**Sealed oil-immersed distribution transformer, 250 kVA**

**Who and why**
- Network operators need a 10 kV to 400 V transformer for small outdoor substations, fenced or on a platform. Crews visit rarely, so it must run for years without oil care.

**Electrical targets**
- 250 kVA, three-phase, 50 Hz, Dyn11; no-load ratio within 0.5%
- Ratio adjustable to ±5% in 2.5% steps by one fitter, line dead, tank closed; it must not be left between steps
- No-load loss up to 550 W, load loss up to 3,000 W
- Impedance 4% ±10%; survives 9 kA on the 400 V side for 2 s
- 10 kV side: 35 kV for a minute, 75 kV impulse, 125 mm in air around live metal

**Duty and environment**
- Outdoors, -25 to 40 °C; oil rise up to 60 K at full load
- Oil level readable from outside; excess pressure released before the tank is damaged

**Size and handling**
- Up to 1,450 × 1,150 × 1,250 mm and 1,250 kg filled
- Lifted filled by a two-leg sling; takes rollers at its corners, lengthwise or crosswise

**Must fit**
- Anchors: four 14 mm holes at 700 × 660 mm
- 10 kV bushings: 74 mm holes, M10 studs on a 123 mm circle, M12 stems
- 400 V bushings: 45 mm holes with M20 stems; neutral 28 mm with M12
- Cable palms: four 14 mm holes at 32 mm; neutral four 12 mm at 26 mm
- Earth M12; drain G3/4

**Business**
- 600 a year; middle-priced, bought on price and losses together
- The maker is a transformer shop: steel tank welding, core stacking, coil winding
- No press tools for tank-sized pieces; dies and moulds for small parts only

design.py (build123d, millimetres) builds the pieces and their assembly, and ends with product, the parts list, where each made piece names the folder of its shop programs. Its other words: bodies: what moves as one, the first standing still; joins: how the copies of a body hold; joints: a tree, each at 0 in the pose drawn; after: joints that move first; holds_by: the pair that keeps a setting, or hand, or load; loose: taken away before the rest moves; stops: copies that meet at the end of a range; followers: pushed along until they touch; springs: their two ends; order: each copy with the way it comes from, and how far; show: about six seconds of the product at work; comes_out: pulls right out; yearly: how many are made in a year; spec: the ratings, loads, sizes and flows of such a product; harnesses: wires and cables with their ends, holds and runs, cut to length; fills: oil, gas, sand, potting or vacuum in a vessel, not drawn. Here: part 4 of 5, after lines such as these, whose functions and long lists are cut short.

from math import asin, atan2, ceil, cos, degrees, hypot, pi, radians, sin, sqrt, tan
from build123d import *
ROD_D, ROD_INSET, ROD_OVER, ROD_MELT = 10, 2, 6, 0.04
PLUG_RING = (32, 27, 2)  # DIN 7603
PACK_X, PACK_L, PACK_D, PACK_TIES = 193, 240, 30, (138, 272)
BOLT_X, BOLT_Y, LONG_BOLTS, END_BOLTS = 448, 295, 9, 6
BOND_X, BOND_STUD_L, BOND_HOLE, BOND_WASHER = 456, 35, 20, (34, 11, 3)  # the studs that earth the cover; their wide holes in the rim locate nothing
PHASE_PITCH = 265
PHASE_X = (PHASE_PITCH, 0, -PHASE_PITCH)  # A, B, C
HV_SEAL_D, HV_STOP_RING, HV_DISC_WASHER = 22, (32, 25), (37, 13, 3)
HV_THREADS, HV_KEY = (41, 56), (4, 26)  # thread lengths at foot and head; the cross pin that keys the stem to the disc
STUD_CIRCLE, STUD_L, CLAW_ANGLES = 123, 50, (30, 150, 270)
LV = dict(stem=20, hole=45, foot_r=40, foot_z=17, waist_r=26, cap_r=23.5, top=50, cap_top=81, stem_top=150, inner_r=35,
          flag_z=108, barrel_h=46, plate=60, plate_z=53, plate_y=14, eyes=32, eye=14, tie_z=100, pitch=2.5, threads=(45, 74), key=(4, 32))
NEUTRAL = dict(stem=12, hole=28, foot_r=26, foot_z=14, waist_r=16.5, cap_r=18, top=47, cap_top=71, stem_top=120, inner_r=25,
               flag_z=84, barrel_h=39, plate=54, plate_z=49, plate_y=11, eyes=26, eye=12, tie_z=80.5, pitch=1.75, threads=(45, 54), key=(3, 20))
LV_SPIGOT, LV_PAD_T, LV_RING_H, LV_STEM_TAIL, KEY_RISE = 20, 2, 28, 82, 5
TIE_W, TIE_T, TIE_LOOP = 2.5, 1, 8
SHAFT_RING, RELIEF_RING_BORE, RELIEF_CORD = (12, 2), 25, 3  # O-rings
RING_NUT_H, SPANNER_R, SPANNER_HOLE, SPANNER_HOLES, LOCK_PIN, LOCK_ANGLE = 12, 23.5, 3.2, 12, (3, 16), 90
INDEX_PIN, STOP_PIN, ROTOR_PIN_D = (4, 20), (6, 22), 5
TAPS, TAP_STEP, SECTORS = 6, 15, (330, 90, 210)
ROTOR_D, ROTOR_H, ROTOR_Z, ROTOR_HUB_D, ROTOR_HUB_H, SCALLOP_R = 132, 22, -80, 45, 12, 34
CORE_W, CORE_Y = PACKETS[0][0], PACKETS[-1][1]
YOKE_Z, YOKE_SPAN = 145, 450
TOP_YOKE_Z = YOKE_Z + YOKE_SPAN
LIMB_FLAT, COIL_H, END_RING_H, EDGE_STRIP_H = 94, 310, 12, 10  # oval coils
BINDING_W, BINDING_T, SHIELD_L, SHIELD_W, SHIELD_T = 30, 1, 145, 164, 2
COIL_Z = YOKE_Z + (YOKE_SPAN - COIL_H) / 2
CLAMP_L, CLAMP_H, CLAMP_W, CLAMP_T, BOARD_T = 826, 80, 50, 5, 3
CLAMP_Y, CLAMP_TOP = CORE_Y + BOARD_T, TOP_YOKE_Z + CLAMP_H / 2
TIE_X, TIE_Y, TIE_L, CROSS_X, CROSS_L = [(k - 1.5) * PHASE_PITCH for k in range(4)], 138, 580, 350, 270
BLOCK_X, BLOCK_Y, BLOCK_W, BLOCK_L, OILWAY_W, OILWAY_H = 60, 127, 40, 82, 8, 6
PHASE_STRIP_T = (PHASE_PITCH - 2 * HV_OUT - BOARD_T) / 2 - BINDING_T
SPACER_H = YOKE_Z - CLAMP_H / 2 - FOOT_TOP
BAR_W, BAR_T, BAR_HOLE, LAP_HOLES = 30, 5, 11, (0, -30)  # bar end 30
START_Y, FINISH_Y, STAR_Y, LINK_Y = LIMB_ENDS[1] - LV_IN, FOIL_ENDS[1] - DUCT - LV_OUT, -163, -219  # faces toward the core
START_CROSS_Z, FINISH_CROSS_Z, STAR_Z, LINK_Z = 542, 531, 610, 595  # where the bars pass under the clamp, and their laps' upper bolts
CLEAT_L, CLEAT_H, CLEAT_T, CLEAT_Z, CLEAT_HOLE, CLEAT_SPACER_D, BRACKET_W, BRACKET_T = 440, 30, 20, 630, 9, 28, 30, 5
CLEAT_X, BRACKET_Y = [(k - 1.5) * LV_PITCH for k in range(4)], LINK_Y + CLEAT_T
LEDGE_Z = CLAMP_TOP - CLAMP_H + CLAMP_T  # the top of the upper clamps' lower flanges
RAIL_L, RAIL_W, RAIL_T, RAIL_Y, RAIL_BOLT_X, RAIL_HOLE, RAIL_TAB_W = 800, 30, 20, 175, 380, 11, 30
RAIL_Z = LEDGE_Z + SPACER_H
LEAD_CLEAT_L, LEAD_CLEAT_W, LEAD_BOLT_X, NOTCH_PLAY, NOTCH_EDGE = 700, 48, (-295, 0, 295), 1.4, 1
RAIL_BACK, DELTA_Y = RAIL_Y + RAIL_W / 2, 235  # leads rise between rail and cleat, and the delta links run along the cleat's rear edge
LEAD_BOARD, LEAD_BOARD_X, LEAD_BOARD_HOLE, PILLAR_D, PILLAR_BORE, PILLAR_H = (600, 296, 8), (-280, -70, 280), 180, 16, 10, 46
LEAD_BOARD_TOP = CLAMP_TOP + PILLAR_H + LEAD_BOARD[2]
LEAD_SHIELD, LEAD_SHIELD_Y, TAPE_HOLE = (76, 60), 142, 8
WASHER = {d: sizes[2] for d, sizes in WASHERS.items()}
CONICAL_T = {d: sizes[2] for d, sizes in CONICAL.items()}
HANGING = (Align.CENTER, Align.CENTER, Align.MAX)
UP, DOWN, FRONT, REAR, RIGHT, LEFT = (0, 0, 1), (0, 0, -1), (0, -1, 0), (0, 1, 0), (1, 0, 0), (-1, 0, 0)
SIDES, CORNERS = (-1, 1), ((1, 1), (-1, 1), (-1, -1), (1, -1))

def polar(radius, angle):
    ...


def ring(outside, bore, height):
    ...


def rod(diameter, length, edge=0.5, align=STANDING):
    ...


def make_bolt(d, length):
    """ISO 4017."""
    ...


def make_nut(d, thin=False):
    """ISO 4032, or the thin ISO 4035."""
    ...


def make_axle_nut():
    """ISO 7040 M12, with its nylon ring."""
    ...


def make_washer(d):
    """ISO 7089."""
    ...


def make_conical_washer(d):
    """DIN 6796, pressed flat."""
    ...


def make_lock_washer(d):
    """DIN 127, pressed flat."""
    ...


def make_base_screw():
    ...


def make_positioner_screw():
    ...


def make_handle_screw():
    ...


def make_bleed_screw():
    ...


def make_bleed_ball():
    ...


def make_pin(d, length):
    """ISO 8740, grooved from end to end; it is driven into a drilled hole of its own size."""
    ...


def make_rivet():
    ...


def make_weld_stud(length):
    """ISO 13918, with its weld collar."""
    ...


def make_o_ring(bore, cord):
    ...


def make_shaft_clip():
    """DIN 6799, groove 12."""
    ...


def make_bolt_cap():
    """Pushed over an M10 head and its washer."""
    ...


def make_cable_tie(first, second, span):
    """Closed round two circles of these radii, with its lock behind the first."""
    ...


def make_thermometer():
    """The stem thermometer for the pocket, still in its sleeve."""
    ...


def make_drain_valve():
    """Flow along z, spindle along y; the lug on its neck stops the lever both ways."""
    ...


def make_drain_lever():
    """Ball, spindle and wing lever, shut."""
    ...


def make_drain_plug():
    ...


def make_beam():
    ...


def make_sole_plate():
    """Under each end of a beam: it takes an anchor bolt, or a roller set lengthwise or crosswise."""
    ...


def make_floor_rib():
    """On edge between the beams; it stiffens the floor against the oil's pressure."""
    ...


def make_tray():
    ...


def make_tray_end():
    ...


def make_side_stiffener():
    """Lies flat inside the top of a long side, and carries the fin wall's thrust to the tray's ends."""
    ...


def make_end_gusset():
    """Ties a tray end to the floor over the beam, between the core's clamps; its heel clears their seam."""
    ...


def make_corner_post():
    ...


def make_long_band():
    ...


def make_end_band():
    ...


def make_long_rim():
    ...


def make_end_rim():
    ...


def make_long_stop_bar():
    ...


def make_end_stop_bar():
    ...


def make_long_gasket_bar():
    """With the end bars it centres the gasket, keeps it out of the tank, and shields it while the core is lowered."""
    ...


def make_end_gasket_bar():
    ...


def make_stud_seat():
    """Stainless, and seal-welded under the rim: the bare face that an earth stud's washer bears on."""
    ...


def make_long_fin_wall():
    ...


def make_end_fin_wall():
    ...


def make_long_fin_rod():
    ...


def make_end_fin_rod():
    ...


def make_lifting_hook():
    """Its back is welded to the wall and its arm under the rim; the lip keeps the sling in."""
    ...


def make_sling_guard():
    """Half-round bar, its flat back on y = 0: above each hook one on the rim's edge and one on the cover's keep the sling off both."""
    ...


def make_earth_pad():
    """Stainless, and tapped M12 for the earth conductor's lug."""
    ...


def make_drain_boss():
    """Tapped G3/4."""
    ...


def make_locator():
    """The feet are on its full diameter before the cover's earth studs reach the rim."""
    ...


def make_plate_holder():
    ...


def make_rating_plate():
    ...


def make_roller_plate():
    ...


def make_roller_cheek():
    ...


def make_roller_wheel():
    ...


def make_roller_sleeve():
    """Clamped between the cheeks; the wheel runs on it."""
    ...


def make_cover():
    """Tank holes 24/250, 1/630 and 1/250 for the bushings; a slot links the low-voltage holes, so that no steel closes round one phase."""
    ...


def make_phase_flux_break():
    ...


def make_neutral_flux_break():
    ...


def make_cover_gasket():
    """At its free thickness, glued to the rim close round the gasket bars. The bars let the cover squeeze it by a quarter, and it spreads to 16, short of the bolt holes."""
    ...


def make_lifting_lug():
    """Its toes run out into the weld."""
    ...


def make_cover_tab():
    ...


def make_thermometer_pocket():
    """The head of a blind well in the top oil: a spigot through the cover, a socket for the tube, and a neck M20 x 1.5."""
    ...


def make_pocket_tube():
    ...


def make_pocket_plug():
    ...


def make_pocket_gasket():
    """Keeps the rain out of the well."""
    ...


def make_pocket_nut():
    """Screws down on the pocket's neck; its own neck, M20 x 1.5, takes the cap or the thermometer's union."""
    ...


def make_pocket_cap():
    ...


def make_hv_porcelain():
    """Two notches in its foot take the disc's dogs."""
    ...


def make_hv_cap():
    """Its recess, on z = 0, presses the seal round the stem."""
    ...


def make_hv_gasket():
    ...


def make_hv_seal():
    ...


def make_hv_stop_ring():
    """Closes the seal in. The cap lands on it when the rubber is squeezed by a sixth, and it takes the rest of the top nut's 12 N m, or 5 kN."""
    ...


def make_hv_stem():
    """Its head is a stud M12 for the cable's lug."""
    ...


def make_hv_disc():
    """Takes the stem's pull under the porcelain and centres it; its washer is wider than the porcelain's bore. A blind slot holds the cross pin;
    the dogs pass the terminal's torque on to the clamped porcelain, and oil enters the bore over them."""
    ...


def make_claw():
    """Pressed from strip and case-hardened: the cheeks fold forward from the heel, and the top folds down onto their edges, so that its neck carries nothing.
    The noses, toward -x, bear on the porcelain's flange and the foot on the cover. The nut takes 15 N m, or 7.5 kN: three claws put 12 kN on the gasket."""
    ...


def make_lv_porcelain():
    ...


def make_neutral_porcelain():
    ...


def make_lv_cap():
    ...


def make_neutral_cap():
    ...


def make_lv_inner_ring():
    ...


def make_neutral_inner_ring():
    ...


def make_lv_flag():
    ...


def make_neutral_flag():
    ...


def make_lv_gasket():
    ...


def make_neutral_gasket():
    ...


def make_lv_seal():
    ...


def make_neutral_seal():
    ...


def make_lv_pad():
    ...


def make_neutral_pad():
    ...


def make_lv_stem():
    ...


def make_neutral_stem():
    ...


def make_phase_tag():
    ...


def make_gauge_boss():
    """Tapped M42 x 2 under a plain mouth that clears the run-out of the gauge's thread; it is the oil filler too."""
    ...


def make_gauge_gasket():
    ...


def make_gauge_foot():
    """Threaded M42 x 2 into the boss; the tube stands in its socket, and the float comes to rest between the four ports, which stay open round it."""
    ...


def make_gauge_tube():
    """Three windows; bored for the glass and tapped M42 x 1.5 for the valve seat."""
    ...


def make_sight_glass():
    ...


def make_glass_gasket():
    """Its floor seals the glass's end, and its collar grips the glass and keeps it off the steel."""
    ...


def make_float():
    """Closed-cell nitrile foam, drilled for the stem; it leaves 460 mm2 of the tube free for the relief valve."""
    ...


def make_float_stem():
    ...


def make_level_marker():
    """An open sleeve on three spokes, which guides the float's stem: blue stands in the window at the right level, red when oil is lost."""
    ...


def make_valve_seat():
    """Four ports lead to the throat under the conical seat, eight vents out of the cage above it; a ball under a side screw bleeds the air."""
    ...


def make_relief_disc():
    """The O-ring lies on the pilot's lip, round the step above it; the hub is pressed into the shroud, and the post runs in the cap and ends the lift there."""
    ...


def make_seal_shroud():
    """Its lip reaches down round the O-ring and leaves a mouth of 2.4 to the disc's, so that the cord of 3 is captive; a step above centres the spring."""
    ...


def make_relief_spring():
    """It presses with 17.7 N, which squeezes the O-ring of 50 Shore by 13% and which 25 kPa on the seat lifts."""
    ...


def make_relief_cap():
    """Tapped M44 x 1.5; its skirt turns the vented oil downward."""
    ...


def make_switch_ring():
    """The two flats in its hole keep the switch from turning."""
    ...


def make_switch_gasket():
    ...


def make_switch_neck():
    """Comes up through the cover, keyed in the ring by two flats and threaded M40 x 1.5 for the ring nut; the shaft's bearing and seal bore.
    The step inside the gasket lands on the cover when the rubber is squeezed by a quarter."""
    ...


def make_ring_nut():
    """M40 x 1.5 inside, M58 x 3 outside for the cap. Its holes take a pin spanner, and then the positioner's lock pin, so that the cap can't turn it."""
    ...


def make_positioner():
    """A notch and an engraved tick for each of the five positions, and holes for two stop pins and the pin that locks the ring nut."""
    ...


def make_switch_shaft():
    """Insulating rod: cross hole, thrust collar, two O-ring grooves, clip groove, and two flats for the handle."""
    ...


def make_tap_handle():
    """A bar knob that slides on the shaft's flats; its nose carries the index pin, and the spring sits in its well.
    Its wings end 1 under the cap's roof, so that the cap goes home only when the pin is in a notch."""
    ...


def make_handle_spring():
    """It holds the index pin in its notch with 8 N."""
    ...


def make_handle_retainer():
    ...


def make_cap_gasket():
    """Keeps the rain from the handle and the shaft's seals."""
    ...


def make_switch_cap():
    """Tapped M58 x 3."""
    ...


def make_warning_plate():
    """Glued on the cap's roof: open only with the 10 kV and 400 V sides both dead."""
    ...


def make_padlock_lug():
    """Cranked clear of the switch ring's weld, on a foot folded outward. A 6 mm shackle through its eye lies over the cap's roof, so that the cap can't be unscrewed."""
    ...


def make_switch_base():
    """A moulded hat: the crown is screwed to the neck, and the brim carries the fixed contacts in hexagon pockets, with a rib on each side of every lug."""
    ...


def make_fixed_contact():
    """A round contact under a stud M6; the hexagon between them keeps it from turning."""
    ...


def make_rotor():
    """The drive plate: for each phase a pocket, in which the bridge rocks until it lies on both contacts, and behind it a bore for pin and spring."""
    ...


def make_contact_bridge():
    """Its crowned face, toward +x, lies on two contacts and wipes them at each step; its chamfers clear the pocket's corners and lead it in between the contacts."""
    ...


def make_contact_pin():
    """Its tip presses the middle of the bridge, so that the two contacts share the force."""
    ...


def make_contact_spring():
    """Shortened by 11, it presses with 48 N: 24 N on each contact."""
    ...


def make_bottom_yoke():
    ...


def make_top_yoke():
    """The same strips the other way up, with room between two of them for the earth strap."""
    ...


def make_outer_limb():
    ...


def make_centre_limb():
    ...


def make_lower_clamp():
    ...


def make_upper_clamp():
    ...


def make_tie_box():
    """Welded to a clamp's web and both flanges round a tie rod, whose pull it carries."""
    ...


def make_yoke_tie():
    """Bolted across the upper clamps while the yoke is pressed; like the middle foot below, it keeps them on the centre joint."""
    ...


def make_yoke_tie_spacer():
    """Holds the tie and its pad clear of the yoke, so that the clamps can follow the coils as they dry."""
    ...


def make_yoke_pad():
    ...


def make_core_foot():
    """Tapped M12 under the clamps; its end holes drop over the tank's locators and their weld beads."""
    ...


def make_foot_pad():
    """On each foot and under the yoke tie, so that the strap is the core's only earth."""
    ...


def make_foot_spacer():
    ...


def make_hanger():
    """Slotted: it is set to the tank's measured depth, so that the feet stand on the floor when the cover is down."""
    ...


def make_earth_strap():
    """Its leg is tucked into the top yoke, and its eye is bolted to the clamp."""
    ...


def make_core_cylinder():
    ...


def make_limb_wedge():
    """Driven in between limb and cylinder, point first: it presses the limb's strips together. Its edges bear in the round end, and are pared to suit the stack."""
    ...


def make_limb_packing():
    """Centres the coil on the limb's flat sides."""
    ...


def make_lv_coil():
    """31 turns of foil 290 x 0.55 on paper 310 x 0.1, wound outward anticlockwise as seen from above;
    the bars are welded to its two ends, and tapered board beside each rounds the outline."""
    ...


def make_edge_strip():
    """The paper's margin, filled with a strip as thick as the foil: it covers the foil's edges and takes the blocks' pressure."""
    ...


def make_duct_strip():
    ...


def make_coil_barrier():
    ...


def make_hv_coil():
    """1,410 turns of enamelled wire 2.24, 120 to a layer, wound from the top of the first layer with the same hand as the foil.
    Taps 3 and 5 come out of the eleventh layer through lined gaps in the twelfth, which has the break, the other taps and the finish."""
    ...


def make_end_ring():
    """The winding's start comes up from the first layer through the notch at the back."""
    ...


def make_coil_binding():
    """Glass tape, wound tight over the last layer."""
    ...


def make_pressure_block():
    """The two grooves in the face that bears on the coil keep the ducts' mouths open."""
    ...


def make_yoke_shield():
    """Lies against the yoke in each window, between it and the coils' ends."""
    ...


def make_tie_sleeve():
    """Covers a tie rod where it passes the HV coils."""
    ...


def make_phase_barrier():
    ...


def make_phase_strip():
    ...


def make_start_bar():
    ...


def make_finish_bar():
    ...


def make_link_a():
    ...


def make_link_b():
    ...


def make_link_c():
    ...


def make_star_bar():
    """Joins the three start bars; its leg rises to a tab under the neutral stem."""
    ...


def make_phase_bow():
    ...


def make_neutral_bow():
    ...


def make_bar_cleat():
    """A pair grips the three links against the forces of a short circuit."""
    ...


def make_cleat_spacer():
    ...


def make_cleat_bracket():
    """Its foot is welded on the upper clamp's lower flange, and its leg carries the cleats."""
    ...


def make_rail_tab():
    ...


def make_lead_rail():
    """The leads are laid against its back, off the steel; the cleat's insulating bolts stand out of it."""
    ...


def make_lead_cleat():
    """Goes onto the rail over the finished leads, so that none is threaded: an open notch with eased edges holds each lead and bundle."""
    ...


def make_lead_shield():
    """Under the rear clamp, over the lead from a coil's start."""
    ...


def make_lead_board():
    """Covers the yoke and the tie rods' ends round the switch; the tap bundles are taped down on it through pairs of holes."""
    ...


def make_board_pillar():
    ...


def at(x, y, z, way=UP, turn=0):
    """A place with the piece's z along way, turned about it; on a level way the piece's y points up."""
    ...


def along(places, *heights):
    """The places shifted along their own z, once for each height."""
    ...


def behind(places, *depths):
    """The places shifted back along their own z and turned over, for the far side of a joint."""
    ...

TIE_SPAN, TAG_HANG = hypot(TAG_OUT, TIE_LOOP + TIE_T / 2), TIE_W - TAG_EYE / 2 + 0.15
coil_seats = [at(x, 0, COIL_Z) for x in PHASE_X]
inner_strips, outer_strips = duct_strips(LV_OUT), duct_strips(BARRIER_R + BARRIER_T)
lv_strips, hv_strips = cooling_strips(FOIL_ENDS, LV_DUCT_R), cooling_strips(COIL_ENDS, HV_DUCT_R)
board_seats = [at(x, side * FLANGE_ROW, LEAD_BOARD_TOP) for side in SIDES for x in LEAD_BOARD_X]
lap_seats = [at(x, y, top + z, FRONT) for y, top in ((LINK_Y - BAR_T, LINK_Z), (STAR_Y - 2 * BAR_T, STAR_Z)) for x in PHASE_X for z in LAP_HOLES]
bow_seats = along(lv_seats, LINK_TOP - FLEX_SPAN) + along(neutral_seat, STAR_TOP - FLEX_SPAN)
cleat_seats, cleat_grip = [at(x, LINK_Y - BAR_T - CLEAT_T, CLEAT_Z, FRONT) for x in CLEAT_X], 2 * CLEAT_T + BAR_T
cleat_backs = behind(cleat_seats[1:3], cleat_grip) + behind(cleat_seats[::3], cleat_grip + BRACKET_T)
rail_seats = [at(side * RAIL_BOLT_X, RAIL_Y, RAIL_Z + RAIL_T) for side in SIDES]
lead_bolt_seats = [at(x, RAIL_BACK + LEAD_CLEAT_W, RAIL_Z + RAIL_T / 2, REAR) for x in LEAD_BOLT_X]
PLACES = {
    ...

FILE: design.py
    "Pressure block": [at(x + u * BLOCK_X, v * BLOCK_Y, z, way) for z, way in ((COIL_Z, UP), (COIL_Z + COIL_H, DOWN)) for x in PHASE_X for u, v in CORNERS],
    "Yoke shield": [at(side * PHASE_PITCH / 2, 0, z) for z in (YOKE_Z + CORE_W / 2, TOP_YOKE_Z - CORE_W / 2 - SHIELD_T) for side in SIDES],
    "Phase barrier": [at((side * PHASE_PITCH - BOARD_T) / 2, 0, YOKE_Z + YOKE_SPAN / 2, RIGHT) for side in SIDES],
    "Phase strip": [at((side * PHASE_PITCH + u * (BOARD_T + PHASE_STRIP_T)) / 2, v * LIMB_FLAT / 3, COIL_Z) for side in SIDES for u, v in CORNERS],
    # Bars and lead supports
    "Start bar": coil_seats,
    "Finish bar": coil_seats,
    **{f"Link {phase}": [at(x, LINK_Y, LINK_Z)] for phase, x in zip("abc", PHASE_X)},
    "Star bar": [at(0, STAR_Y, STAR_Z)],
    "Phase bow": bow_seats[:3],
    "Neutral bow": bow_seats[3:],
    "Bow washer": along(bow_seats, BAR_T),
    "Bow bolt": along(bow_seats, BAR_T + WASHER[12]),
    "Bow spring washer": behind(bow_seats, BAR_T),
    "Bow nut": behind(bow_seats, BAR_T + CONICAL_T[12]),
    "Lap washer": lap_seats,
    "Lap spring washer": behind(lap_seats, 2 * BAR_T),
    "Lap bolt": along(lap_seats, WASHER[10]),
    "Lap nut": behind(lap_seats, 2 * BAR_T + CONICAL_T[10]),
    "Cleat bracket": [at(x, BRACKET_Y, LEDGE_Z) for x in CLEAT_X[::3]],
    "Bar cleat": [at(0, y, CLEAT_Z, FRONT) for y in (BRACKET_Y, LINK_Y - BAR_T)],
    "Cleat spacer": behind(cleat_seats, CLEAT_T),
    "Cleat washer": cleat_seats + cleat_backs,
    "Cleat bolt": along(cleat_seats, CONICAL_T[8]),
    "Cleat nut": along(cleat_backs, CONICAL_T[8]),
    "Rail tab": along(rail_seats, -RAIL_T - SPACER_H - CLAMP_T),
    "Rail spacer": along(rail_seats, -RAIL_T - SPACER_H),
    "Lead rail": [at(0, RAIL_Y, RAIL_Z)],
    "Rail washer": rail_seats,
    "Rail bolt": along(rail_seats, CONICAL_T[10]),
    "Rail nut": behind(rail_seats, RAIL_T + SPACER_H + CLAMP_T),
    "Lead cleat": [at(0, RAIL_BACK, RAIL_Z)],
    "Lead cleat washer": lead_bolt_seats,
    "Lead cleat nut": along(lead_bolt_seats, WASHER[8]),
    "Lead cleat bolt": behind(lead_bolt_seats, LEAD_CLEAT_W + RAIL_W),
    "Lead shield": [at(x, LEAD_SHIELD_Y, CLAMP_TOP - CLAMP_H - BOARD_T) for x in PHASE_X],
    "Board pillar": along(board_seats, CLAMP_TOP - LEAD_BOARD_TOP),
    "Lead board": [at(0, 0, CLAMP_TOP + PILLAR_H)],
    "Board washer": board_seats,
    "Board bolt": along(board_seats, CONICAL_T[8]),
    "Board nut": behind(board_seats, LEAD_BOARD_TOP - CLAMP_TOP + CLAMP_T),
}


def placed(name, piece):
    return [place * piece for place in PLACES[name]]


if __name__ == "__main__":
    assembly = Compound(children=[
        *placed("Beam", make_beam()),  # Beam
        *placed("Sole plate", make_sole_plate()),  # Sole plate
        *placed("Floor rib", make_floor_rib()),  # Floor rib
        *placed("Tray", make_tray()),  # Tray
        *placed("Tray end", make_tray_end()),  # Tray end
        *placed("Side stiffener", make_side_stiffener()),  # Side stiffener
        *placed("End gusset", make_end_gusset()),  # End gusset
        *placed("Corner post", make_corner_post()),  # Corner post
        *placed("Long band", make_long_band()),  # Long band
        *placed("End band", make_end_band()),  # End band
        *placed("Long rim", make_long_rim()),  # Long rim
        *placed("End rim", make_end_rim()),  # End rim
        *placed("Long stop bar", make_long_stop_bar()),  # Long stop bar
        *placed("End stop bar", make_end_stop_bar()),  # End stop bar
        *placed("Long gasket bar", make_long_gasket_bar()),  # Long gasket bar
        *placed("End gasket bar", make_end_gasket_bar()),  # End gasket bar
        *placed("Stud seat", make_stud_seat()),  # Stud seat
        *placed("Long fin wall", make_long_fin_wall()),  # Long fin wall
        *placed("End fin wall", make_end_fin_wall()),  # End fin wall
        *placed("Long fin rod", make_long_fin_rod()),  # Long fin rod
        *placed("End fin rod", make_end_fin_rod()),  # End fin rod
        *placed("Lifting hook", make_lifting_hook()),  # Lifting hook
        *placed("Sling guard", make_sling_guard()),  # Sling guard
        *placed("Locator", make_locator()),  # Locator
        *placed("Earth pad", make_earth_pad()),  # Earth pad
        *placed("Earth washer", make_washer(12)),  # Earth washer
        *placed("Earth spring washer", make_lock_washer(12)),  # Earth spring washer
        *placed("Earth bolt", make_bolt(12, 20)),  # Earth bolt
        *placed("Drain boss", make_drain_boss()),  # Drain boss
        *placed("Drain valve", make_drain_valve()),  # Drain valve
        *placed("Drain lever", make_drain_lever()),  # Drain lever
        *placed("Plug ring", ring(*PLUG_RING)),  # Plug ring
        *placed("Drain plug", make_drain_plug()),  # Drain plug
        *placed("Plate holder", make_plate_holder()),  # Plate holder
        *placed("Rating plate", make_rating_plate()),  # Rating plate
        *placed("Plate rivet", make_rivet()),  # Plate rivet
        *placed("Thermometer", make_thermometer()),  # Thermometer
        *placed("Thermometer tie", make_cable_tie(PACK_D / 2, ROD_D / 2, (PACK_D + ROD_D) / 2)),  # Thermometer tie
        *placed("Roller plate", make_roller_plate()),  # Roller plate
        *placed("Roller cheek", make_roller_cheek()),  # Roller cheek
        *placed("Roller wheel", make_roller_wheel()),  # Roller wheel
        *placed("Roller sleeve", make_roller_sleeve()),  # Roller sleeve
        *placed("Axle washer", make_washer(12)),  # Axle washer
        *placed("Axle bolt", make_bolt(12, 100)),  # Axle bolt
        *placed("Axle nut", make_axle_nut()),  # Axle nut
        *placed("Roller bolt", make_bolt(8, 25)),  # Roller bolt
        *placed("Roller washer", make_washer(8)),  # Roller washer
        *placed("Roller nut", make_nut(8)),  # Roller nut
        *placed("Cover", make_cover()),  # Cover
        *placed("Phase flux break", make_phase_flux_break()),  # Phase flux break
        *placed("Neutral flux break", make_neutral_flux_break()),  # Neutral flux break
        *placed("Cover gasket", make_cover_gasket()),  # Cover gasket
        *placed("Cover washer", make_washer(10)),  # Cover washer
        *placed("Cover bolt", make_bolt(10, 40)),  # Cover bolt
        *placed("Cover spring washer", make_conical_washer(10)),  # Cover spring washer
        *placed("Cover nut", make_nut(10)),  # Cover nut
        *placed("Bolt cap", make_bolt_cap()),  # Bolt cap
        *placed("Earth stud", make_weld_stud(BOND_STUD_L)),  # Earth stud
        *placed("Stud washer", ring(*BOND_WASHER)),  # Stud washer
        *placed("Stud spring washer", make_conical_washer(10)),  # Stud spring washer
        *placed("Stud nut", make_nut(10)),  # Stud nut
        *placed("Lifting lug", make_lifting_lug()),  # Lifting lug
        *placed("Cover tab", make_cover_tab()),  # Cover tab
        *placed("Thermometer pocket", make_thermometer_pocket()),  # Thermometer pocket
        *placed("Pocket tube", make_pocket_tube()),  # Pocket tube
        *placed("Pocket plug", make_pocket_plug()),  # Pocket plug
        *placed("Pocket gasket", make_pocket_gasket()),  # Pocket gasket
        *placed("Pocket nut", make_pocket_nut()),  # Pocket nut
        *placed("Pocket cap", make_pocket_cap()),  # Pocket cap
        *placed("HV gasket", make_hv_gasket()),  # HV gasket
        *placed("HV porcelain", make_hv_porcelain()),  # HV porcelain
        *placed("HV seal", make_hv_seal()),  # HV seal
        *placed("HV stop ring", make_hv_stop_ring()),  # HV stop ring
        *placed("HV cap", make_hv_cap()),  # HV cap
        *placed("HV stem", make_hv_stem()),  # HV stem
        *placed("HV stem pin", make_pin(*HV_KEY)),  # HV stem pin
        *placed("HV disc", make_hv_disc()),  # HV disc
        *placed("HV disc washer", ring(*HV_DISC_WASHER)),  # HV disc washer
        *placed("HV washer", make_washer(12)),  # HV washer
        *placed("HV nut", make_nut(12)),  # HV nut
        *placed("HV lock nut", make_nut(12, thin=True)),  # HV lock nut
        *placed("HV terminal nut", make_nut(12, thin=True)),  # HV terminal nut
        *placed("HV tag", make_phase_tag()),  # HV tag
        *placed("Claw stud", make_weld_stud(STUD_L)),  # Claw stud
        *placed("Red claw", make_claw()),  # Red claw
        *placed("Yellow claw", make_claw()),  # Yellow claw
        *placed("Blue claw", make_claw()),  # Blue claw
        *placed("Claw washer", make_lock_washer(10)),  # Claw washer
        *placed("Claw nut", make_nut(10)),  # Claw nut
        *placed("LV gasket", make_lv_gasket()),  # LV gasket
        *placed("LV porcelain", make_lv_porcelain()),  # LV porcelain
        *placed("LV seal", make_lv_seal()),  # LV seal
        *placed("LV cap", make_lv_cap()),  # LV cap
        *placed("LV pad", make_lv_pad()),  # LV pad
        *placed("LV inner ring", make_lv_inner_ring()),  # LV inner ring
        *placed("LV stem", make_lv_stem()),  # LV stem
        *placed("LV flag", make_lv_flag()),  # LV flag
        *placed("Neutral gasket", make_neutral_gasket()),  # Neutral gasket
        *placed("Neutral porcelain", make_neutral_porcelain()),  # Neutral porcelain
        *placed("Neutral seal", make_neutral_seal()),  # Neutral seal
        *placed("Neutral cap", make_neutral_cap()),  # Neutral cap
        *placed("Neutral pad", make_neutral_pad()),  # Neutral pad
        *placed("Neutral inner ring", make_neutral_inner_ring()),  # Neutral inner ring
        *placed("Neutral stem", make_neutral_stem()),  # Neutral stem
        *placed("Neutral flag", make_neutral_flag()),  # Neutral flag
        *placed("LV stem pin", make_pin(*LV["key"])),  # LV stem pin
        *placed("Neutral stem pin", make_pin(*NEUTRAL["key"])),  # Neutral stem pin
        *placed("LV washer", make_washer(20)),  # LV washer
        *placed("LV nut", make_nut(20, thin=True)),  # LV nut
        *placed("LV lock nut", make_nut(20, thin=True)),  # LV lock nut
        *placed("Neutral washer", make_washer(12)),  # Neutral washer
        *placed("Neutral nut", make_nut(12)),  # Neutral nut
        *placed("Neutral lock nut", make_nut(12, thin=True)),  # Neutral lock nut
        *placed("Neutral top nut", make_nut(12, thin=True)),  # Neutral top nut
        *placed("Pinch bolt", make_bolt(6, 20)),  # Pinch bolt
        *placed("Pinch washer", make_conical_washer(6)),  # Pinch washer
        *placed("Pinch nut", make_nut(6)),  # Pinch nut
        *placed("Tag tie", make_cable_tie(LV["stem"] / 2, TIE_LOOP, TIE_SPAN)),  # Tag tie
        *placed("Neutral tag tie", make_cable_tie(NEUTRAL["stem"] / 2, TIE_LOOP, TIE_SPAN)),  # Neutral tag tie
        *placed("Yellow tag", make_phase_tag()),  # Yellow tag
        *placed("Green tag", make_phase_tag()),  # Green tag
        *placed("Red tag", make_phase_tag()),  # Red tag
        *placed("Neutral tag", make_phase_tag()),  # Neutral tag
        *placed("Gauge boss", make_gauge_boss()),  # Gauge boss
        *placed("Gauge gasket", make_gauge_gasket()),  # Gauge gasket
        *placed("Gauge foot", make_gauge_foot()),  # Gauge foot
        *placed("Gauge tube", make_gauge_tube()),  # Gauge tube
        *placed("Glass gasket", make_glass_gasket()),  # Glass gasket
        *placed("Sight glass", make_sight_glass()),  # Sight glass
        *placed("Float", make_float()),  # Float
        *placed("Float stem", make_float_stem()),  # Float stem
        *placed("Blue marker", make_level_marker()),  # Blue marker
        *placed("Red marker", make_level_marker()),  # Red marker
        *placed("Valve seat", make_valve_seat()),  # Valve seat
        *placed("Bleed ball", make_bleed_ball()),  # Bleed ball
        *placed("Bleed screw", make_bleed_screw()),  # Bleed screw
        *placed("Relief seal", make_o_ring(RELIEF_RING_BORE, RELIEF_CORD)),  # Relief seal
        *placed("Relief disc", make_relief_disc()),  # Relief disc
        *placed("Seal shroud", make_seal_shroud()),  # Seal shroud
        *placed("Relief spring", make_relief_spring()),  # Relief spring
        *placed("Relief cap", make_relief_cap()),  # Relief cap
        *placed("Switch ring", make_switch_ring()),  # Switch ring
        *placed("Switch gasket", make_switch_gasket()),  # Switch gasket
        *placed("Switch neck", make_switch_neck()),  # Switch neck
        *placed("Ring nut", make_ring_nut()),  # Ring nut
        *placed("Positioner", make_positioner()),  # Positioner
        *placed("Positioner screw", make_positioner_screw()),  # Positioner screw
        *placed("Stop pin", make_pin(*STOP_PIN)),  # Stop pin
        *placed("Lock pin", make_pin(*LOCK_PIN)),  # Lock pin
        *placed("Switch shaft", make_switch_shaft()),  # Switch shaft
        *placed("Shaft O-ring", make_o_ring(*SHAFT_RING)),  # Shaft O-ring
        *placed("Shaft clip", make_shaft_clip()),  # Shaft clip
        *placed("Tap handle", make_tap_handle()),  # Tap handle
        *placed("Index pin", make_pin(*INDEX_PIN)),  # Index pin
        *placed("Handle spring", make_handle_spring()),  # Handle spring
        *placed("Handle retainer", make_handle_retainer()),  # Handle retainer
        *placed("Handle screw", make_handle_screw()),  # Handle screw
        *placed("Cap gasket", make_cap_gasket()),  # Cap gasket
        *placed("Switch cap", make_switch_cap()),  # Switch cap
        *placed("Warning plate", make_warning_plate()),  # Warning plate
        *placed("Padlock lug", make_padlock_lug()),  # Padlock lug
        *placed("Switch base", make_switch_base()),  # Switch base
        *placed("Base washer", make_conical_washer(5)),  # Base washer
        *placed("Base screw", make_base_screw()),  # Base screw
        *placed("Fixed contact", make_fixed_contact()),  # Fixed contact
        *placed("Contact washer", make_washer(6)),  # Contact washer
        *placed("Tap lug washer", make_conical_washer(6)),  # Tap lug washer
        *placed("Contact nut", make_nut(6)),  # Contact nut
        *placed("Rotor", make_rotor()),  # Rotor
        *placed("Rotor pin", make_pin(ROTOR_PIN_D, ROTOR_HUB_D)),  # Rotor pin
        *placed("Contact bridge", make_contact_bridge()),  # Contact bridge
        *placed("Contact pin", make_contact_pin()),  # Contact pin
        *placed("Contact spring", make_contact_spring()),  # Contact spring
        *placed("Bottom yoke", make_bottom_yoke()),  # Bottom yoke
        *placed("Top yoke", make_top_yoke()),  # Top yoke
        *placed("Outer limb", make_outer_limb()),  # Outer limb
        *placed("Centre limb", make_centre_limb()),  # Centre limb
        *placed("Yoke pad", make_yoke_pad()),  # Yoke pad
        *placed("Lower clamp", make_lower_clamp()),  # Lower clamp
        *placed("Upper clamp", make_upper_clamp()),  # Upper clamp
        *placed("Tie box", make_tie_box()),  # Tie box
        *placed("Cross rod", rod(12, CROSS_L, 0.6, HANGING)),  # Cross rod
        *placed("Cross washer", make_washer(12)),  # Cross washer
        *placed("Cross nut", make_nut(12)),  # Cross nut
        *placed("Cross lock nut", make_nut(12, thin=True)),  # Cross lock nut
        *placed("Tie rod", rod(12, TIE_L, 0.6, HANGING)),  # Tie rod
        *placed("Tie sleeve", make_tie_sleeve()),  # Tie sleeve
        *placed("Tie washer", make_conical_washer(12)),  # Tie washer
        *placed("Tie nut", make_nut(12)),  # Tie nut
        *placed("Tie lock nut", make_nut(12, thin=True)),  # Tie lock nut
        *placed("Core foot", make_core_foot()),  # Core foot
        *placed("Foot pad", make_foot_pad()),  # Foot pad
        *placed("Foot spacer", make_foot_spacer()),  # Foot spacer
        *placed("Foot washer", make_conical_washer(12)),  # Foot washer
        *placed("Foot bolt", make_bolt(12, 40)),  # Foot bolt
        *placed("Yoke tie", make_yoke_tie()),  # Yoke tie
        *placed("Yoke tie pad", make_foot_pad()),  # Yoke tie pad
        *placed("Yoke tie spacer", make_yoke_tie_spacer()),  # Yoke tie spacer
        *placed("Yoke tie bolt", make_bolt(12, 55)),  # Yoke tie bolt
        *placed("Yoke tie washer", make_conical_washer(12)),  # Yoke tie washer
        *placed("Yoke tie nut", make_nut(12)),  # Yoke tie nut
        *placed("Hanger", make_hanger()),  # Hanger
        *placed("Hanger bolt", make_bolt(12, 35)),  # Hanger bolt
        *placed("Hanger packing", make_washer(12)),  # Hanger packing
        *placed("Hanger washer", make_conical_washer(12)),  # Hanger washer
        *placed("Hanger nut", make_nut(12)),  # Hanger nut
        *placed("Earth strap", make_earth_strap()),  # Earth strap
        *placed("Strap washer", make_washer(8)),  # Strap washer
        *placed("Strap bolt", make_bolt(8, 20)),  # Strap bolt
        *placed("Strap spring washer", make_conical_washer(8)),  # Strap spring washer
        *placed("Strap nut", make_nut(8)),  # Strap nut
        *placed("Core cylinder", make_core_cylinder()),  # Core cylinder
        *placed("Limb wedge", make_limb_wedge()),  # Limb wedge
        *placed("Limb packing", make_limb_packing()),  # Limb packing
        *placed("LV coil", make_lv_coil()),  # LV coil
        *placed("Edge strip", make_edge_strip()),  # Edge strip
        *placed("Duct strip", make_duct_strip()),  # Duct strip
        *placed("Coil barrier", make_coil_barrier()),  # Coil barrier
        *placed("HV coil", make_hv_coil()),  # HV coil
        *placed("End ring", make_end_ring()),  # End ring
        *placed("Coil binding", make_coil_binding()),  # Coil binding
        *placed("Pressure block", make_pressure_block()),  # Pressure block
        *placed("Yoke shield", make_yoke_shield()),  # Yoke shield
        *placed("Phase barrier", make_phase_barrier()),  # Phase barrier
        *placed("Phase strip", make_phase_strip()),  # Phase strip
        *placed("Start bar", make_start_bar()),  # Start bar
        *placed("Finish bar", make_finish_bar()),  # Finish bar
        *placed("Link a", make_link_a()),  # Link a
        *placed("Link b", make_link_b()),  # Link b
        *placed("Link c", make_link_c()),  # Link c
        *placed("Star bar", make_star_bar()),  # Star bar
        *placed("Phase bow", make_phase_bow()),  # Phase bow
        *placed("Neutral bow", make_neutral_bow()),  # Neutral bow
        *placed("Bow washer", make_washer(12)),  # Bow washer
        *placed("Bow bolt", make_bolt(12, 30)),  # Bow bolt
        *placed("Bow spring washer", make_conical_washer(12)),  # Bow spring washer
        *placed("Bow nut", make_nut(12)),  # Bow nut
        *placed("Lap washer", make_washer(10)),  # Lap washer
        *placed("Lap spring washer", make_conical_washer(10)),  # Lap spring washer
        *placed("Lap bolt", make_bolt(10, 25)),  # Lap bolt
        *placed("Lap nut", make_nut(10)),  # Lap nut
        *placed("Cleat bracket", make_cleat_bracket()),  # Cleat bracket
        *placed("Bar cleat", make_bar_cleat()),  # Bar cleat
        *placed("Cleat spacer", make_cleat_spacer()),  # Cleat spacer
        *placed("Cleat washer", make_conical_washer(8)),  # Cleat washer
        *placed("Cleat bolt", make_bolt(8, 65)),  # Cleat bolt
        *placed("Cleat nut", make_nut(8)),  # Cleat nut
        *placed("Rail tab", make_rail_tab()),  # Rail tab
        *placed("Rail spacer", make_foot_spacer()),  # Rail spacer
        *placed("Lead rail", make_lead_rail()),  # Lead rail
        *placed("Rail washer", make_conical_washer(10)),  # Rail washer
        *placed("Rail bolt", make_bolt(10, 60)),  # Rail bolt
        *placed("Rail nut", make_nut(10)),  # Rail nut
        *placed("Lead cleat", make_lead_cleat()),  # Lead cleat
        *placed("Lead cleat washer", make_washer(8)),  # Lead cleat washer
        *placed("Lead cleat nut", make_nut(8)),  # Lead cleat nut
        *placed("Lead cleat bolt", make_bolt(8, 90)),  # Lead cleat bolt
        *placed("Lead shield", make_lead_shield()),  # Lead shield
        *placed("Board pillar", make_board_pillar()),  # Board pillar
        *placed("Lead board", make_lead_board()),  # Lead board
        *placed("Board washer", make_conical_washer(8)),  # Board washer
        *placed("Board bolt", make_bolt(8, 70)),  # Board bolt
        *placed("Board nut", make_nut(8)),  # Board nut
    ])


# ---------------------------------------------------------------- The product

STEEL, STAINLESS, ALUMINIUM, BRASS, COPPER, NBR = "mild steel S235", "stainless steel 304", "aluminium 6061-T6", "brass C360", "copper ETP", "rubber NBR"
STRONG_STEEL, CORE_STEEL = "structural steel S355", "grain-oriented electrical steel"
STEEL_DENSITY = 0.00785  # g/mm3
BALL_VALVE = "ball valve G3/4 male-female with wing lever"
GREEN, PRIMER, RED, GLAZE, TIN = "#43574f paint", "#7f93a8 paint", "#b3262e paint", "#1f0e0c glaze", "tin"
GREY_RUBBER, BOARD, LAMINATE = "#7d8280 rubber", "#a8794a card", "#6a3b22 plastic"
PLATED_BRASS = dict(material=BRASS, finish="nickel")
BARE_STAINLESS, SPRING_STAINLESS = (dict(material=grade, finish="stainless steel") for grade in (STAINLESS, "stainless spring steel 301"))
GLASS_EPOXY = dict(material="G10 laminate", finish="#b9b46a plastic")
NYLON_TIE = dict(material="PA6", finish="white plastic", grams=0.4)


def made(folder, material, finish, **more):
    return {"folder": folder, "material": material, "finish": finish, **more}


def bought(name, **more):
    return {"bought": name, **more}


def steel_grams(outside, bore, length):
    return round(STEEL_DENSITY * pi / 4 * (outside ** 2 - bore ** 2) * length, 1)


def spring_washer(kind, sizes, finish="blackened steel", material="spring steel"):
    """Blackened in the oil, zinc flake coated in the open, and stainless in the earth's path."""
    bore, outside, thickness = sizes
    return bought(f"{kind} spring washer {bore} x {outside} x {thickness}", material=material, finish=finish, grams=steel_grams(outside, bore, thickness))


def grooved_pin(d, length):
    return bought(f"grooved pin {d} x {length}", material=STAINLESS, finish="stainless steel", grams=steel_grams(d, 0, length))


def weld_stud(length):
    return bought(f"weld stud M10x{length}", material=STAINLESS, finish="steel", grams=steel_grams(10, 0, length), threads=[male(10, 1.5, 8, length)])


def male(d, pitch, start, end):
    return {"male": True, "d": d, "pitch": pitch, "from": [0, 0, start], "to": [0, 0, end]}


def female(d, pitch, start, end):
    return {**male(d, pitch, start, end), "male": False}


def stem_threads(d, pitch, lengths, top):
    return [male(d, pitch, 0, lengths[0]), male(d, pitch, top - lengths[1], top)]

def lv_stem_threads(size):
    return stem_threads(size["stem"], size["pitch"], size["threads"], LV_STEM_TAIL + size["stem_top"])


def every(*names):
    return [f"{name}-{k + 1}" for name in names for k in range(len(PLACES[name]))]


def some(name, first, last=None):
    return every(name)[first - 1:last or first]


def in_lots(name, *lots):
    """A piece's copies, divided like the lots of its places."""
    copies = iter(every(name))
    return [[next(copies) for _ in lot] for lot in lots]


def joined(kind, pieces, hosts):
    """The pieces, shared out in turn among their hosts."""
    return [[piece, hosts[k * len(hosts) // len(pieces)], kind] for k, piece in enumerate(pieces)]


def put(copies, way, travel):
    return {"put": copies, "from": way, "travel": travel}


def in_turn(way, travel, *lots):
    return [put(copies, way, travel) for copies in lots]


def each_side(copies, travel, ways=(FRONT, REAR)):
    half = len(copies) // 2
    return [put(copies[:half], ways[0], travel), put(copies[half:], ways[1], travel)]


def into_channel(copies, lift):
    """Between a clamp's flanges beside the bars, along the channel, then along the bolt."""
    half = len(copies) // 2
    return [{"put": lot, "path": [[0, 0, lift], [40, 0, 0], [0, 120 * side, 0]]} for lot, side in zip((copies[:half], copies[half:]), SIDES)]


def under_rim(copies):
    """In over the fins from each side, then up onto the cover's bolts and earth studs."""
    ways = [FRONT] * LONG_BOLTS + [REAR] * LONG_BOLTS + [LEFT] * (END_BOLTS - 2) + [RIGHT] * (END_BOLTS - 2) + [LEFT, RIGHT]
    return [{"put": [copy for copy, side in zip(copies, ways) if side == way], "path": [[0, 0, -25], [220 * k for k in way]]} for way in (FRONT, REAR, LEFT, RIGHT)]


def spot(name, number=1, height=0):
    """A point on a copy's own axis."""
    return list((PLACES[name][number - 1] * Pos(0, 0, height)).position)


PHASES = "ABC"
ENDS = (RIGHT, LEFT)
CLAWS, TAGS = every("Red claw", "Yellow claw", "Blue claw"), every("Yellow tag", "Green tag", "Red tag", "Neutral tag")
STEMS, TAG_TIES, LIMBS = every("LV stem", "Neutral stem"), every("Tag tie", "Neutral tag tie"), ["Outer limb-1", "Centre limb-1", "Outer limb-2"]
STEM_PINS, FLUX_BREAKS = every("HV stem pin", "LV stem pin", "Neutral stem pin"), every("Phase flux break", "Neutral flux break")
INNER_STRIPS, OUTER_STRIPS, LV_STRIPS, HV_STRIPS = in_lots("Duct strip", inner_strips, outer_strips, lv_strips, hv_strips)

JOINS = [
    # Tank and cover are MAG welded oil-tight; the studs are stud welded
    *joined("weld", every("Beam", "Floor rib", "Tray end", "Side stiffener", "End gusset", "Corner post", "Long fin wall", "Locator", "Drain boss"), ["Tray-1"]),
    *joined("weld", every("Sole plate"), every("Beam")),
    *joined("weld", 2 * every("Side stiffener"), every("Tray end")),
    *joined("weld", every("End gusset"), every("Tray end")),
    *joined("weld", 2 * every("Floor rib"), every("Beam")),
    *joined("weld", every("Corner post"), every("Long band")[::-1]),
    *joined("weld", every("Corner post"), every("Long fin wall")[::-1]),
    *[[f"Corner post-{post}", f"{name}-{end}", "weld"] for name in ("Tray end", "End band", "End fin wall") for post, end in ((1, 1), (2, 2), (3, 2), (4, 1))],
    *[[long, end, "weld"] for name in ("band", "rim") for long in every(f"Long {name}") for end in every(f"End {name}")],
    *[join for side in ("Long", "End") for piece, host in (("rim", "band"), ("stop bar", "rim"), ("gasket bar", "rim"), ("fin wall", "band"), ("fin rod", "fin wall"))
      for join in joined("weld", every(f"{side} {piece}"), every(f"{side} {host}"))],
    *joined("weld", every("End fin wall"), every("Tray end")),
    *joined("weld", every("Lifting hook"), every("Long band")),
    *joined("weld", every("Lifting hook"), every("Long rim")),
    *joined("weld", some("Sling guard", 1, 2), every("Long rim")),
    *joined("weld", every("Lifting hook"), ["Corner post-4", "Corner post-2"]),
    ["Plate holder-1", "Long fin wall-1", "weld"],
    *joined("weld", every("Lifting lug", "Cover tab", "Thermometer pocket", "Claw stud", "Earth stud", "Gauge boss", "Switch ring", "Padlock lug"), ["Cover-1"]),
    *joined("weld", some("Sling guard", 3, 4), ["Cover-1"]),
    *joined("weld", every("Thermometer pocket", "Pocket plug"), ["Pocket tube-1"]),
    ["Gauge tube-1", "Gauge foot-1", "weld"],
    *joined("weld", every("Hanger"), every("Upper clamp")[::-1]),
    *joined("weld", every("Tie box"), every("Lower clamp", "Upper clamp")),
    *joined("weld", every("Cleat bracket", "Rail tab"), every("Upper clamp")),
    *joined("weld", every("Roller cheek"), ["Roller plate-1"]),
    # The stainless pieces are TIG welded with 309L filler, and the bars with copper to the foil
    *joined("weld", every("Earth pad"), ["Tray-1"]),
    *joined("weld", every("Stud seat"), every("End rim")[::-1]),
    *joined("weld", FLUX_BREAKS, ["Cover-1"]),
    *joined("weld", every("Start bar"), every("LV coil")),
    *joined("weld", every("Finish bar"), every("LV coil")),
    # Epoxy-patterned paper and pressboard glue bond each coil into one block
    *joined("glue", every("LV coil"), every("Core cylinder")),
    *joined("glue", INNER_STRIPS + OUTER_STRIPS, every("LV coil", "Coil barrier")),
    *joined("glue", INNER_STRIPS + OUTER_STRIPS, every("Coil barrier", "HV coil")),
    *joined("glue", LV_STRIPS, every("LV coil")),
    *joined("glue", HV_STRIPS, every("HV coil")),
    *joined("glue", every("Coil binding"), 3 * every("HV coil")),
    *joined("glue", every("Limb wedge", "Limb packing"), 2 * every("Core cylinder")),
    *joined("glue", every("Edge strip"), 2 * every("LV coil")),
    *joined("glue", every("End ring"), 2 * every("HV coil")),
    *joined("glue", every("Pressure block"), every("End ring")),
    *joined("glue", every("Phase strip"), every("Phase barrier")),
    *joined("glue", every("Phase strip"), [f"Coil binding-{k}" for k in (5, 6, 6, 5, 4, 5, 5, 4)]),
    *joined("glue", every("Yoke shield"), 2 * every("Phase barrier")),
    *joined("glue", every("Yoke pad"), every("Lower clamp", "Upper clamp")),
    *joined("glue", every("Foot pad"), every("Core foot")),
    ["Yoke tie pad-1", "Yoke tie-1", "glue"],
    *joined("glue", every("Lead shield"), ["Upper clamp-2"]),
    # The core's step-lap joints are laced, clamped and varnished at the edges
    *[[yoke, limb, "glue"] for yoke in every("Bottom yoke", "Top yoke") for limb in LIMBS],
    *joined("glue", every("Float", "Blue marker", "Red marker"), ["Float stem-1"]),
    ["Cap gasket-1", "Switch ring-1", "glue"],
    ["Warning plate-1", "Switch cap-1", "glue"],
    *[["Cover gasket-1", rim, "glue"] for rim in every("Long rim", "End rim")],
    # Anaerobic sealant seals the drain valve's thread, and locks the switch's three small screws
    ["Drain valve-1", "Drain boss-1", "glue"],
    ["Handle screw-1", "Switch shaft-1", "glue"],
    *joined("glue", every("Positioner screw"), ["Switch neck-1"]),
    *joined("rests", every("Tie sleeve"), every("Lower clamp")),
    *joined("press", every("Bolt cap"), every("Cover bolt")),
    *joined("press", STEM_PINS, every("HV stem") + STEMS),
    *joined("press", every("Stop pin", "Lock pin"), ["Positioner-1"]),
    ["Index pin-1", "Tap handle-1", "press"],
    ["Relief disc-1", "Seal shroud-1", "press"],
    ["Rotor pin-1", "Rotor-1", "press"],
    ["Rotor pin-1", "Switch shaft-1", "press"],
    *joined("clamp", every("LV flag", "Neutral flag"), STEMS),
    *joined("tie", TAG_TIES, STEMS),
    *joined("linked", TAG_TIES, TAGS),
    *joined("tie", every("Thermometer tie"), ["Thermometer-1"]),
    *joined("tie", every("Thermometer tie"), ["Long fin rod-2"]),
]

TANK_STEPS = [
    {"put": ["Tray-1"]},
    *in_turn(DOWN, 70, every("Beam"), every("Floor rib", "Sole plate")),
    *in_turn(UP, 130, every("Locator"), every("Tray end"), every("Side stiffener", "End gusset"), every("Corner post")),
    *each_side(every("Earth pad"), 80), put(["Drain boss-1"], REAR, 80),
    *in_turn(UP, 80, every("Long band"), every("End band"), every("Long rim"), every("End rim"), every("Long stop bar", "End stop bar", "Long gasket bar", "End gasket bar")),
    put(every("Stud seat"), DOWN, 30),
    *each_side(every("Long fin wall"), 120), *each_side(every("End fin wall"), 120, ENDS), *each_side(every("Lifting hook"), 230), *each_side(some("Sling guard", 1, 2), 30),
    *each_side(every("Long fin rod"), 30), *each_side(every("End fin rod"), 30, ENDS), put(["Plate holder-1"], FRONT, 30),
    # Proof test and paint come here
    put(["Drain valve-1", "Drain lever-1"], REAR, 230), *in_turn(REAR, 160, ["Plug ring-1"], ["Drain plug-1"]),
]

# Foil, strips, barrier and wire are wound one over the other on the cylinder
COIL_STEPS = [
    {"put": every("LV coil")},
    *in_turn(UP, COIL_H + 10, every("Finish bar"), every("Start bar")), {"put": every("Edge strip"), "in_place": "wound"},
    *in_turn(DOWN, COIL_H + 10, every("Core cylinder") + LV_STRIPS + INNER_STRIPS, every("Coil barrier"), OUTER_STRIPS,
             some("End ring", 4, 6), every("HV coil"), some("End ring", 1, 3), HV_STRIPS),
    {"put": every("Coil binding"), "in_place": "wound"},
]

# A band holds the bridges in against their springs until the rotor has entered the contacts
ROTOR_STEPS = [
    {"put": ["Rotor-1"]},
    *[put([f"Contact {piece}-{k + 1}"], (*polar(1, sector), 0), 50) for k, sector in enumerate(SECTORS) for piece in ("spring", "pin", "bridge")],
]

# The tap leads are bolted to the switch on the bench; their other ends are brazed to the coils' tails, in the open, once the cover is on its hangers
SWITCH_STEPS = [
    {"put": ["Switch shaft-1"]},
    put(every("Shaft O-ring"), UP, 70), put(["Switch neck-1"], UP, 80),
    *in_turn(DOWN, 110, ["Switch base-1"], every("Base washer"), every("Base screw"), every("Fixed contact")),
    *in_turn(UP, 120, every("Contact washer"), some("Contact nut", 1, 18), every("Tap lug washer"), some("Contact nut", 19, 36), ["Switch gasket-1"]),
    put(["@rotor"], DOWN, 50), put(["Rotor pin-1"], FRONT, 100),
]

POCKET_STEPS = [{"put": ["Thermometer pocket-1"]}, *in_turn(DOWN, 20, ["Pocket tube-1"], ["Pocket plug-1"])]

STEM_STEPS = [
    {"put": every("HV stem") + STEMS},
    put(every("HV stem pin"), RIGHT, 40), put(every("LV stem pin", "Neutral stem pin"), FRONT, 40),
    *in_turn(DOWN, 50, every("HV disc washer") + some("LV washer", 4, 6) + ["Neutral washer-2"], some("HV nut", 4, 6) + some("LV nut", 4, 6) + ["Neutral nut-1"]),
]

COVER_STEPS = [
    {"put": ["Cover-1"]},
    put(FLUX_BREAKS, UP, 20),
    put(["@pocket"], UP, 120), put(every("Lifting lug", "Claw stud", "Gauge boss", "Switch ring", "Padlock lug"), UP, 120), *each_side(some("Sling guard", 3, 4), 30), put(every("Cover tab", "Earth stud"), DOWN, 110),
    put(["@tap switch"], DOWN, 170),
    *in_turn(UP, 70, ["Ring nut-1"], ["Positioner-1"], every("Positioner screw", "Stop pin", "Lock pin")), put(["Shaft clip-1"], REAR, 40),
    *in_turn(UP, 50, ["@handle"], ["Handle spring-1"], ["Handle retainer-1"], ["Handle screw-1"]),
    *in_turn(UP, 150, every("HV gasket", "LV gasket", "Neutral gasket"), every("HV porcelain", "LV porcelain", "Neutral porcelain")),
    *[{"put": CLAWS[k::3], "path": [[0, 0, 30], [*polar(40, angle), 0]]} for k, angle in enumerate(CLAW_ANGLES)],
    *[{"put": every(name)[k::3], "path": [[0, 0, 18], [*polar(40, angle), 0]]} for name in ("Claw washer", "Claw nut") for k, angle in enumerate(CLAW_ANGLES)],
    *in_turn(UP, 60, every("HV seal", "HV stop ring", "LV seal", "Neutral seal"), every("HV cap", "LV cap", "Neutral cap")),
    *in_turn(DOWN, 120, every("LV pad", "Neutral pad"), every("HV disc", "LV inner ring", "Neutral inner ring")),
    put(["@stems"], DOWN, 400),
    *in_turn(UP, 90, some("HV washer", 1, 3) + some("LV washer", 1, 3) + ["Neutral washer-1"], some("HV nut", 1, 3) + some("LV nut", 1, 3) + ["Neutral top nut-1"]),
]

CLAMP_GROUPS = [
    {"group": "lower front clamp", "steps": [{"put": ["Lower clamp-1"]}, put(some("Tie box", 1, 4), FRONT, 60), put(["Yoke pad-1"], REAR, 30)]},
    {"group": "lower rear clamp", "steps": [{"put": ["Lower clamp-2"]}, put(some("Tie box", 5, 8), REAR, 60), put(["Yoke pad-2"], FRONT, 30)]},
    {"group": "front clamp", "steps": [{"put": ["Upper clamp-1"]}, put(some("Tie box", 9, 12) + every("Cleat bracket"), FRONT, 60), put(some("Hanger", 3, 4), UP, 30),
                                       put(["Yoke pad-3"], REAR, 30)]},
    {"group": "rear clamp", "steps": [{"put": ["Upper clamp-2"]}, put(some("Tie box", 13, 16), REAR, 60), put(some("Hanger", 1, 2), UP, 30), put(every("Rail tab"), REAR, 30),
                                      put(["Yoke pad-4"], FRONT, 30), put(every("Lead shield"), DOWN, 30)]},
    {"group": "yoke tie", "steps": [{"put": ["Yoke tie-1"]}, put(["Yoke tie pad-1"], DOWN, 30)]},
]


def cross_rod_steps(first):
    front, rear = (first, first + 1), (first + 4, first + 5)
    return [put(some("Cross rod", *front), FRONT, 360), *in_turn(FRONT, 120, some("Cross washer", *front), some("Cross nut", *front), some("Cross lock nut", *front)),
            *in_turn(REAR, 30, some("Cross washer", *rear), some("Cross nut", *rear), some("Cross lock nut", *rear))]


def star_lap_steps():
    """The bolts come in sideways behind the finish bars; washers and nuts go under the star bar into the clamp's channel."""
    return [*[{"put": some(name, 7, 12), "path": [[0, -27, 0], [45, 0, 0], [0, -80, 0]]} for name in ("Lap washer", "Lap bolt")],
            *[{"put": some(name, 7, 12)[k::2], "path": [[0, 14, 0], [40, 0, 0], [0, 0, LAP_HOLES[-1] - z - 2], [0, -120, 0]]}
              for name in ("Lap spring washer", "Lap nut") for k, z in enumerate(LAP_HOLES)]]


def link_lap_steps():
    return [*in_turn(FRONT, 90, some("Lap washer", 1, 6), some("Lap bolt", 1, 6)),
            *[{"put": some(name, 1, 6), "path": [[0, 14, 0], [45, 0, 0], [0, 0, 220]]} for name in ("Lap spring washer", "Lap nut")]]


ACTIVE_STEPS = [
    {"put": ["Bottom yoke-1"]},
    put(LIMBS, UP, 130),
    *each_side(["@lower front clamp", "@lower rear clamp"], 30), *cross_rod_steps(1),
    *in_turn(DOWN, 50, every("Foot pad", "Foot spacer"), every("Core foot")),
    *into_channel(every("Foot washer"), 5), *into_channel(every("Foot bolt"), 50),
    *in_turn(UP, 480, some("Pressure block", 1, 12) + some("Yoke shield", 1, 2), ["@coils"], every("Limb wedge", "Limb packing", "Phase barrier"), every("Phase strip"),
             some("Pressure block", 13, 24) + some("Yoke shield", 3, 4)),
    put(["Top yoke-1"], UP, 130),  # laced in a few strips at a time
    put(["@front clamp"], UP, 120), put(["@rear clamp"], REAR, 100),
    *in_turn(UP, 130, ["Earth strap-1"], ["Strap washer-1"], ["Strap bolt-1"]),
    *[{"put": [copy], "path": [[0, 0, -20], [0, -100, 0]]} for copy in every("Strap spring washer", "Strap nut")], *cross_rod_steps(3),
    *in_turn(UP, 130, every("Yoke tie spacer"), ["@yoke tie"], every("Yoke tie bolt")), *into_channel(every("Yoke tie washer"), -25), *into_channel(every("Yoke tie nut"), -25),
    *each_side(every("Tie sleeve"), 150), put(every("Tie rod"), UP, 620),
    *in_turn(DOWN, 50, some("Tie washer", 9, 16), some("Tie nut", 9, 16), some("Tie lock nut", 9, 16)),
    *in_turn(UP, 130, some("Tie washer", 1, 8), some("Tie nut", 1, 8), some("Tie lock nut", 1, 8)),
    *in_turn(UP, 130, every("Board pillar"), ["Lead board-1"], every("Board washer"), every("Board bolt")), *into_channel(every("Board nut"), -25),
    put(every("Rail spacer"), UP, 200), put(["@rail"], REAR, 100), *in_turn(UP, 200, every("Rail washer"), every("Rail bolt")), put(every("Rail nut"), DOWN, 30),
    put(["Star bar-1"], UP, 200), *star_lap_steps(), put(every("Link a", "Link b", "Link c"), FRONT, 80), *link_lap_steps(),
    put(every("Phase bow", "Neutral bow"), UP, 100), *[{"put": every(name), "path": [[0, 0, 35], [50, 0, 0], [0, 0, 100]]} for name in ("Bow washer", "Bow bolt")],
    *[{"put": [copy], "path": [[0, 0, -18], [50 * way, 0, 0], [0, 0, 150]]} for name in ("Bow spring washer", "Bow nut") for copy, way in zip(every(name), (-1, 1, 1, 1))],
    put(["Bar cleat-1"], LEFT, CLAMP_L), *in_turn(FRONT, 70, every("Cleat spacer"), ["Bar cleat-2"], some("Cleat washer", 1, 4), every("Cleat bolt")),
    *[{"put": lot[k:k + 2], "path": [[0, lift, 0], [0, 0, 150]]} for lot in (some("Cleat washer", 5, 8), every("Cleat nut")) for k, lift in ((0, 19), (2, 19 - BRACKET_T))],
    put(["@cover"], UP, 130),
    *[put([f"Hanger packing-{k + 1}"], (u, 0, 0), 150) for k, (u, v) in enumerate(CORNERS)], *each_side(every("Hanger bolt"), 45, (REAR, FRONT)),
    *[{"put": [f"Hanger {piece}-{k + 1}"], "path": [[0, -25 * v, 0], [150 * u, 0, 0]]} for piece in ("washer", "nut") for k, (u, v) in enumerate(CORNERS)],
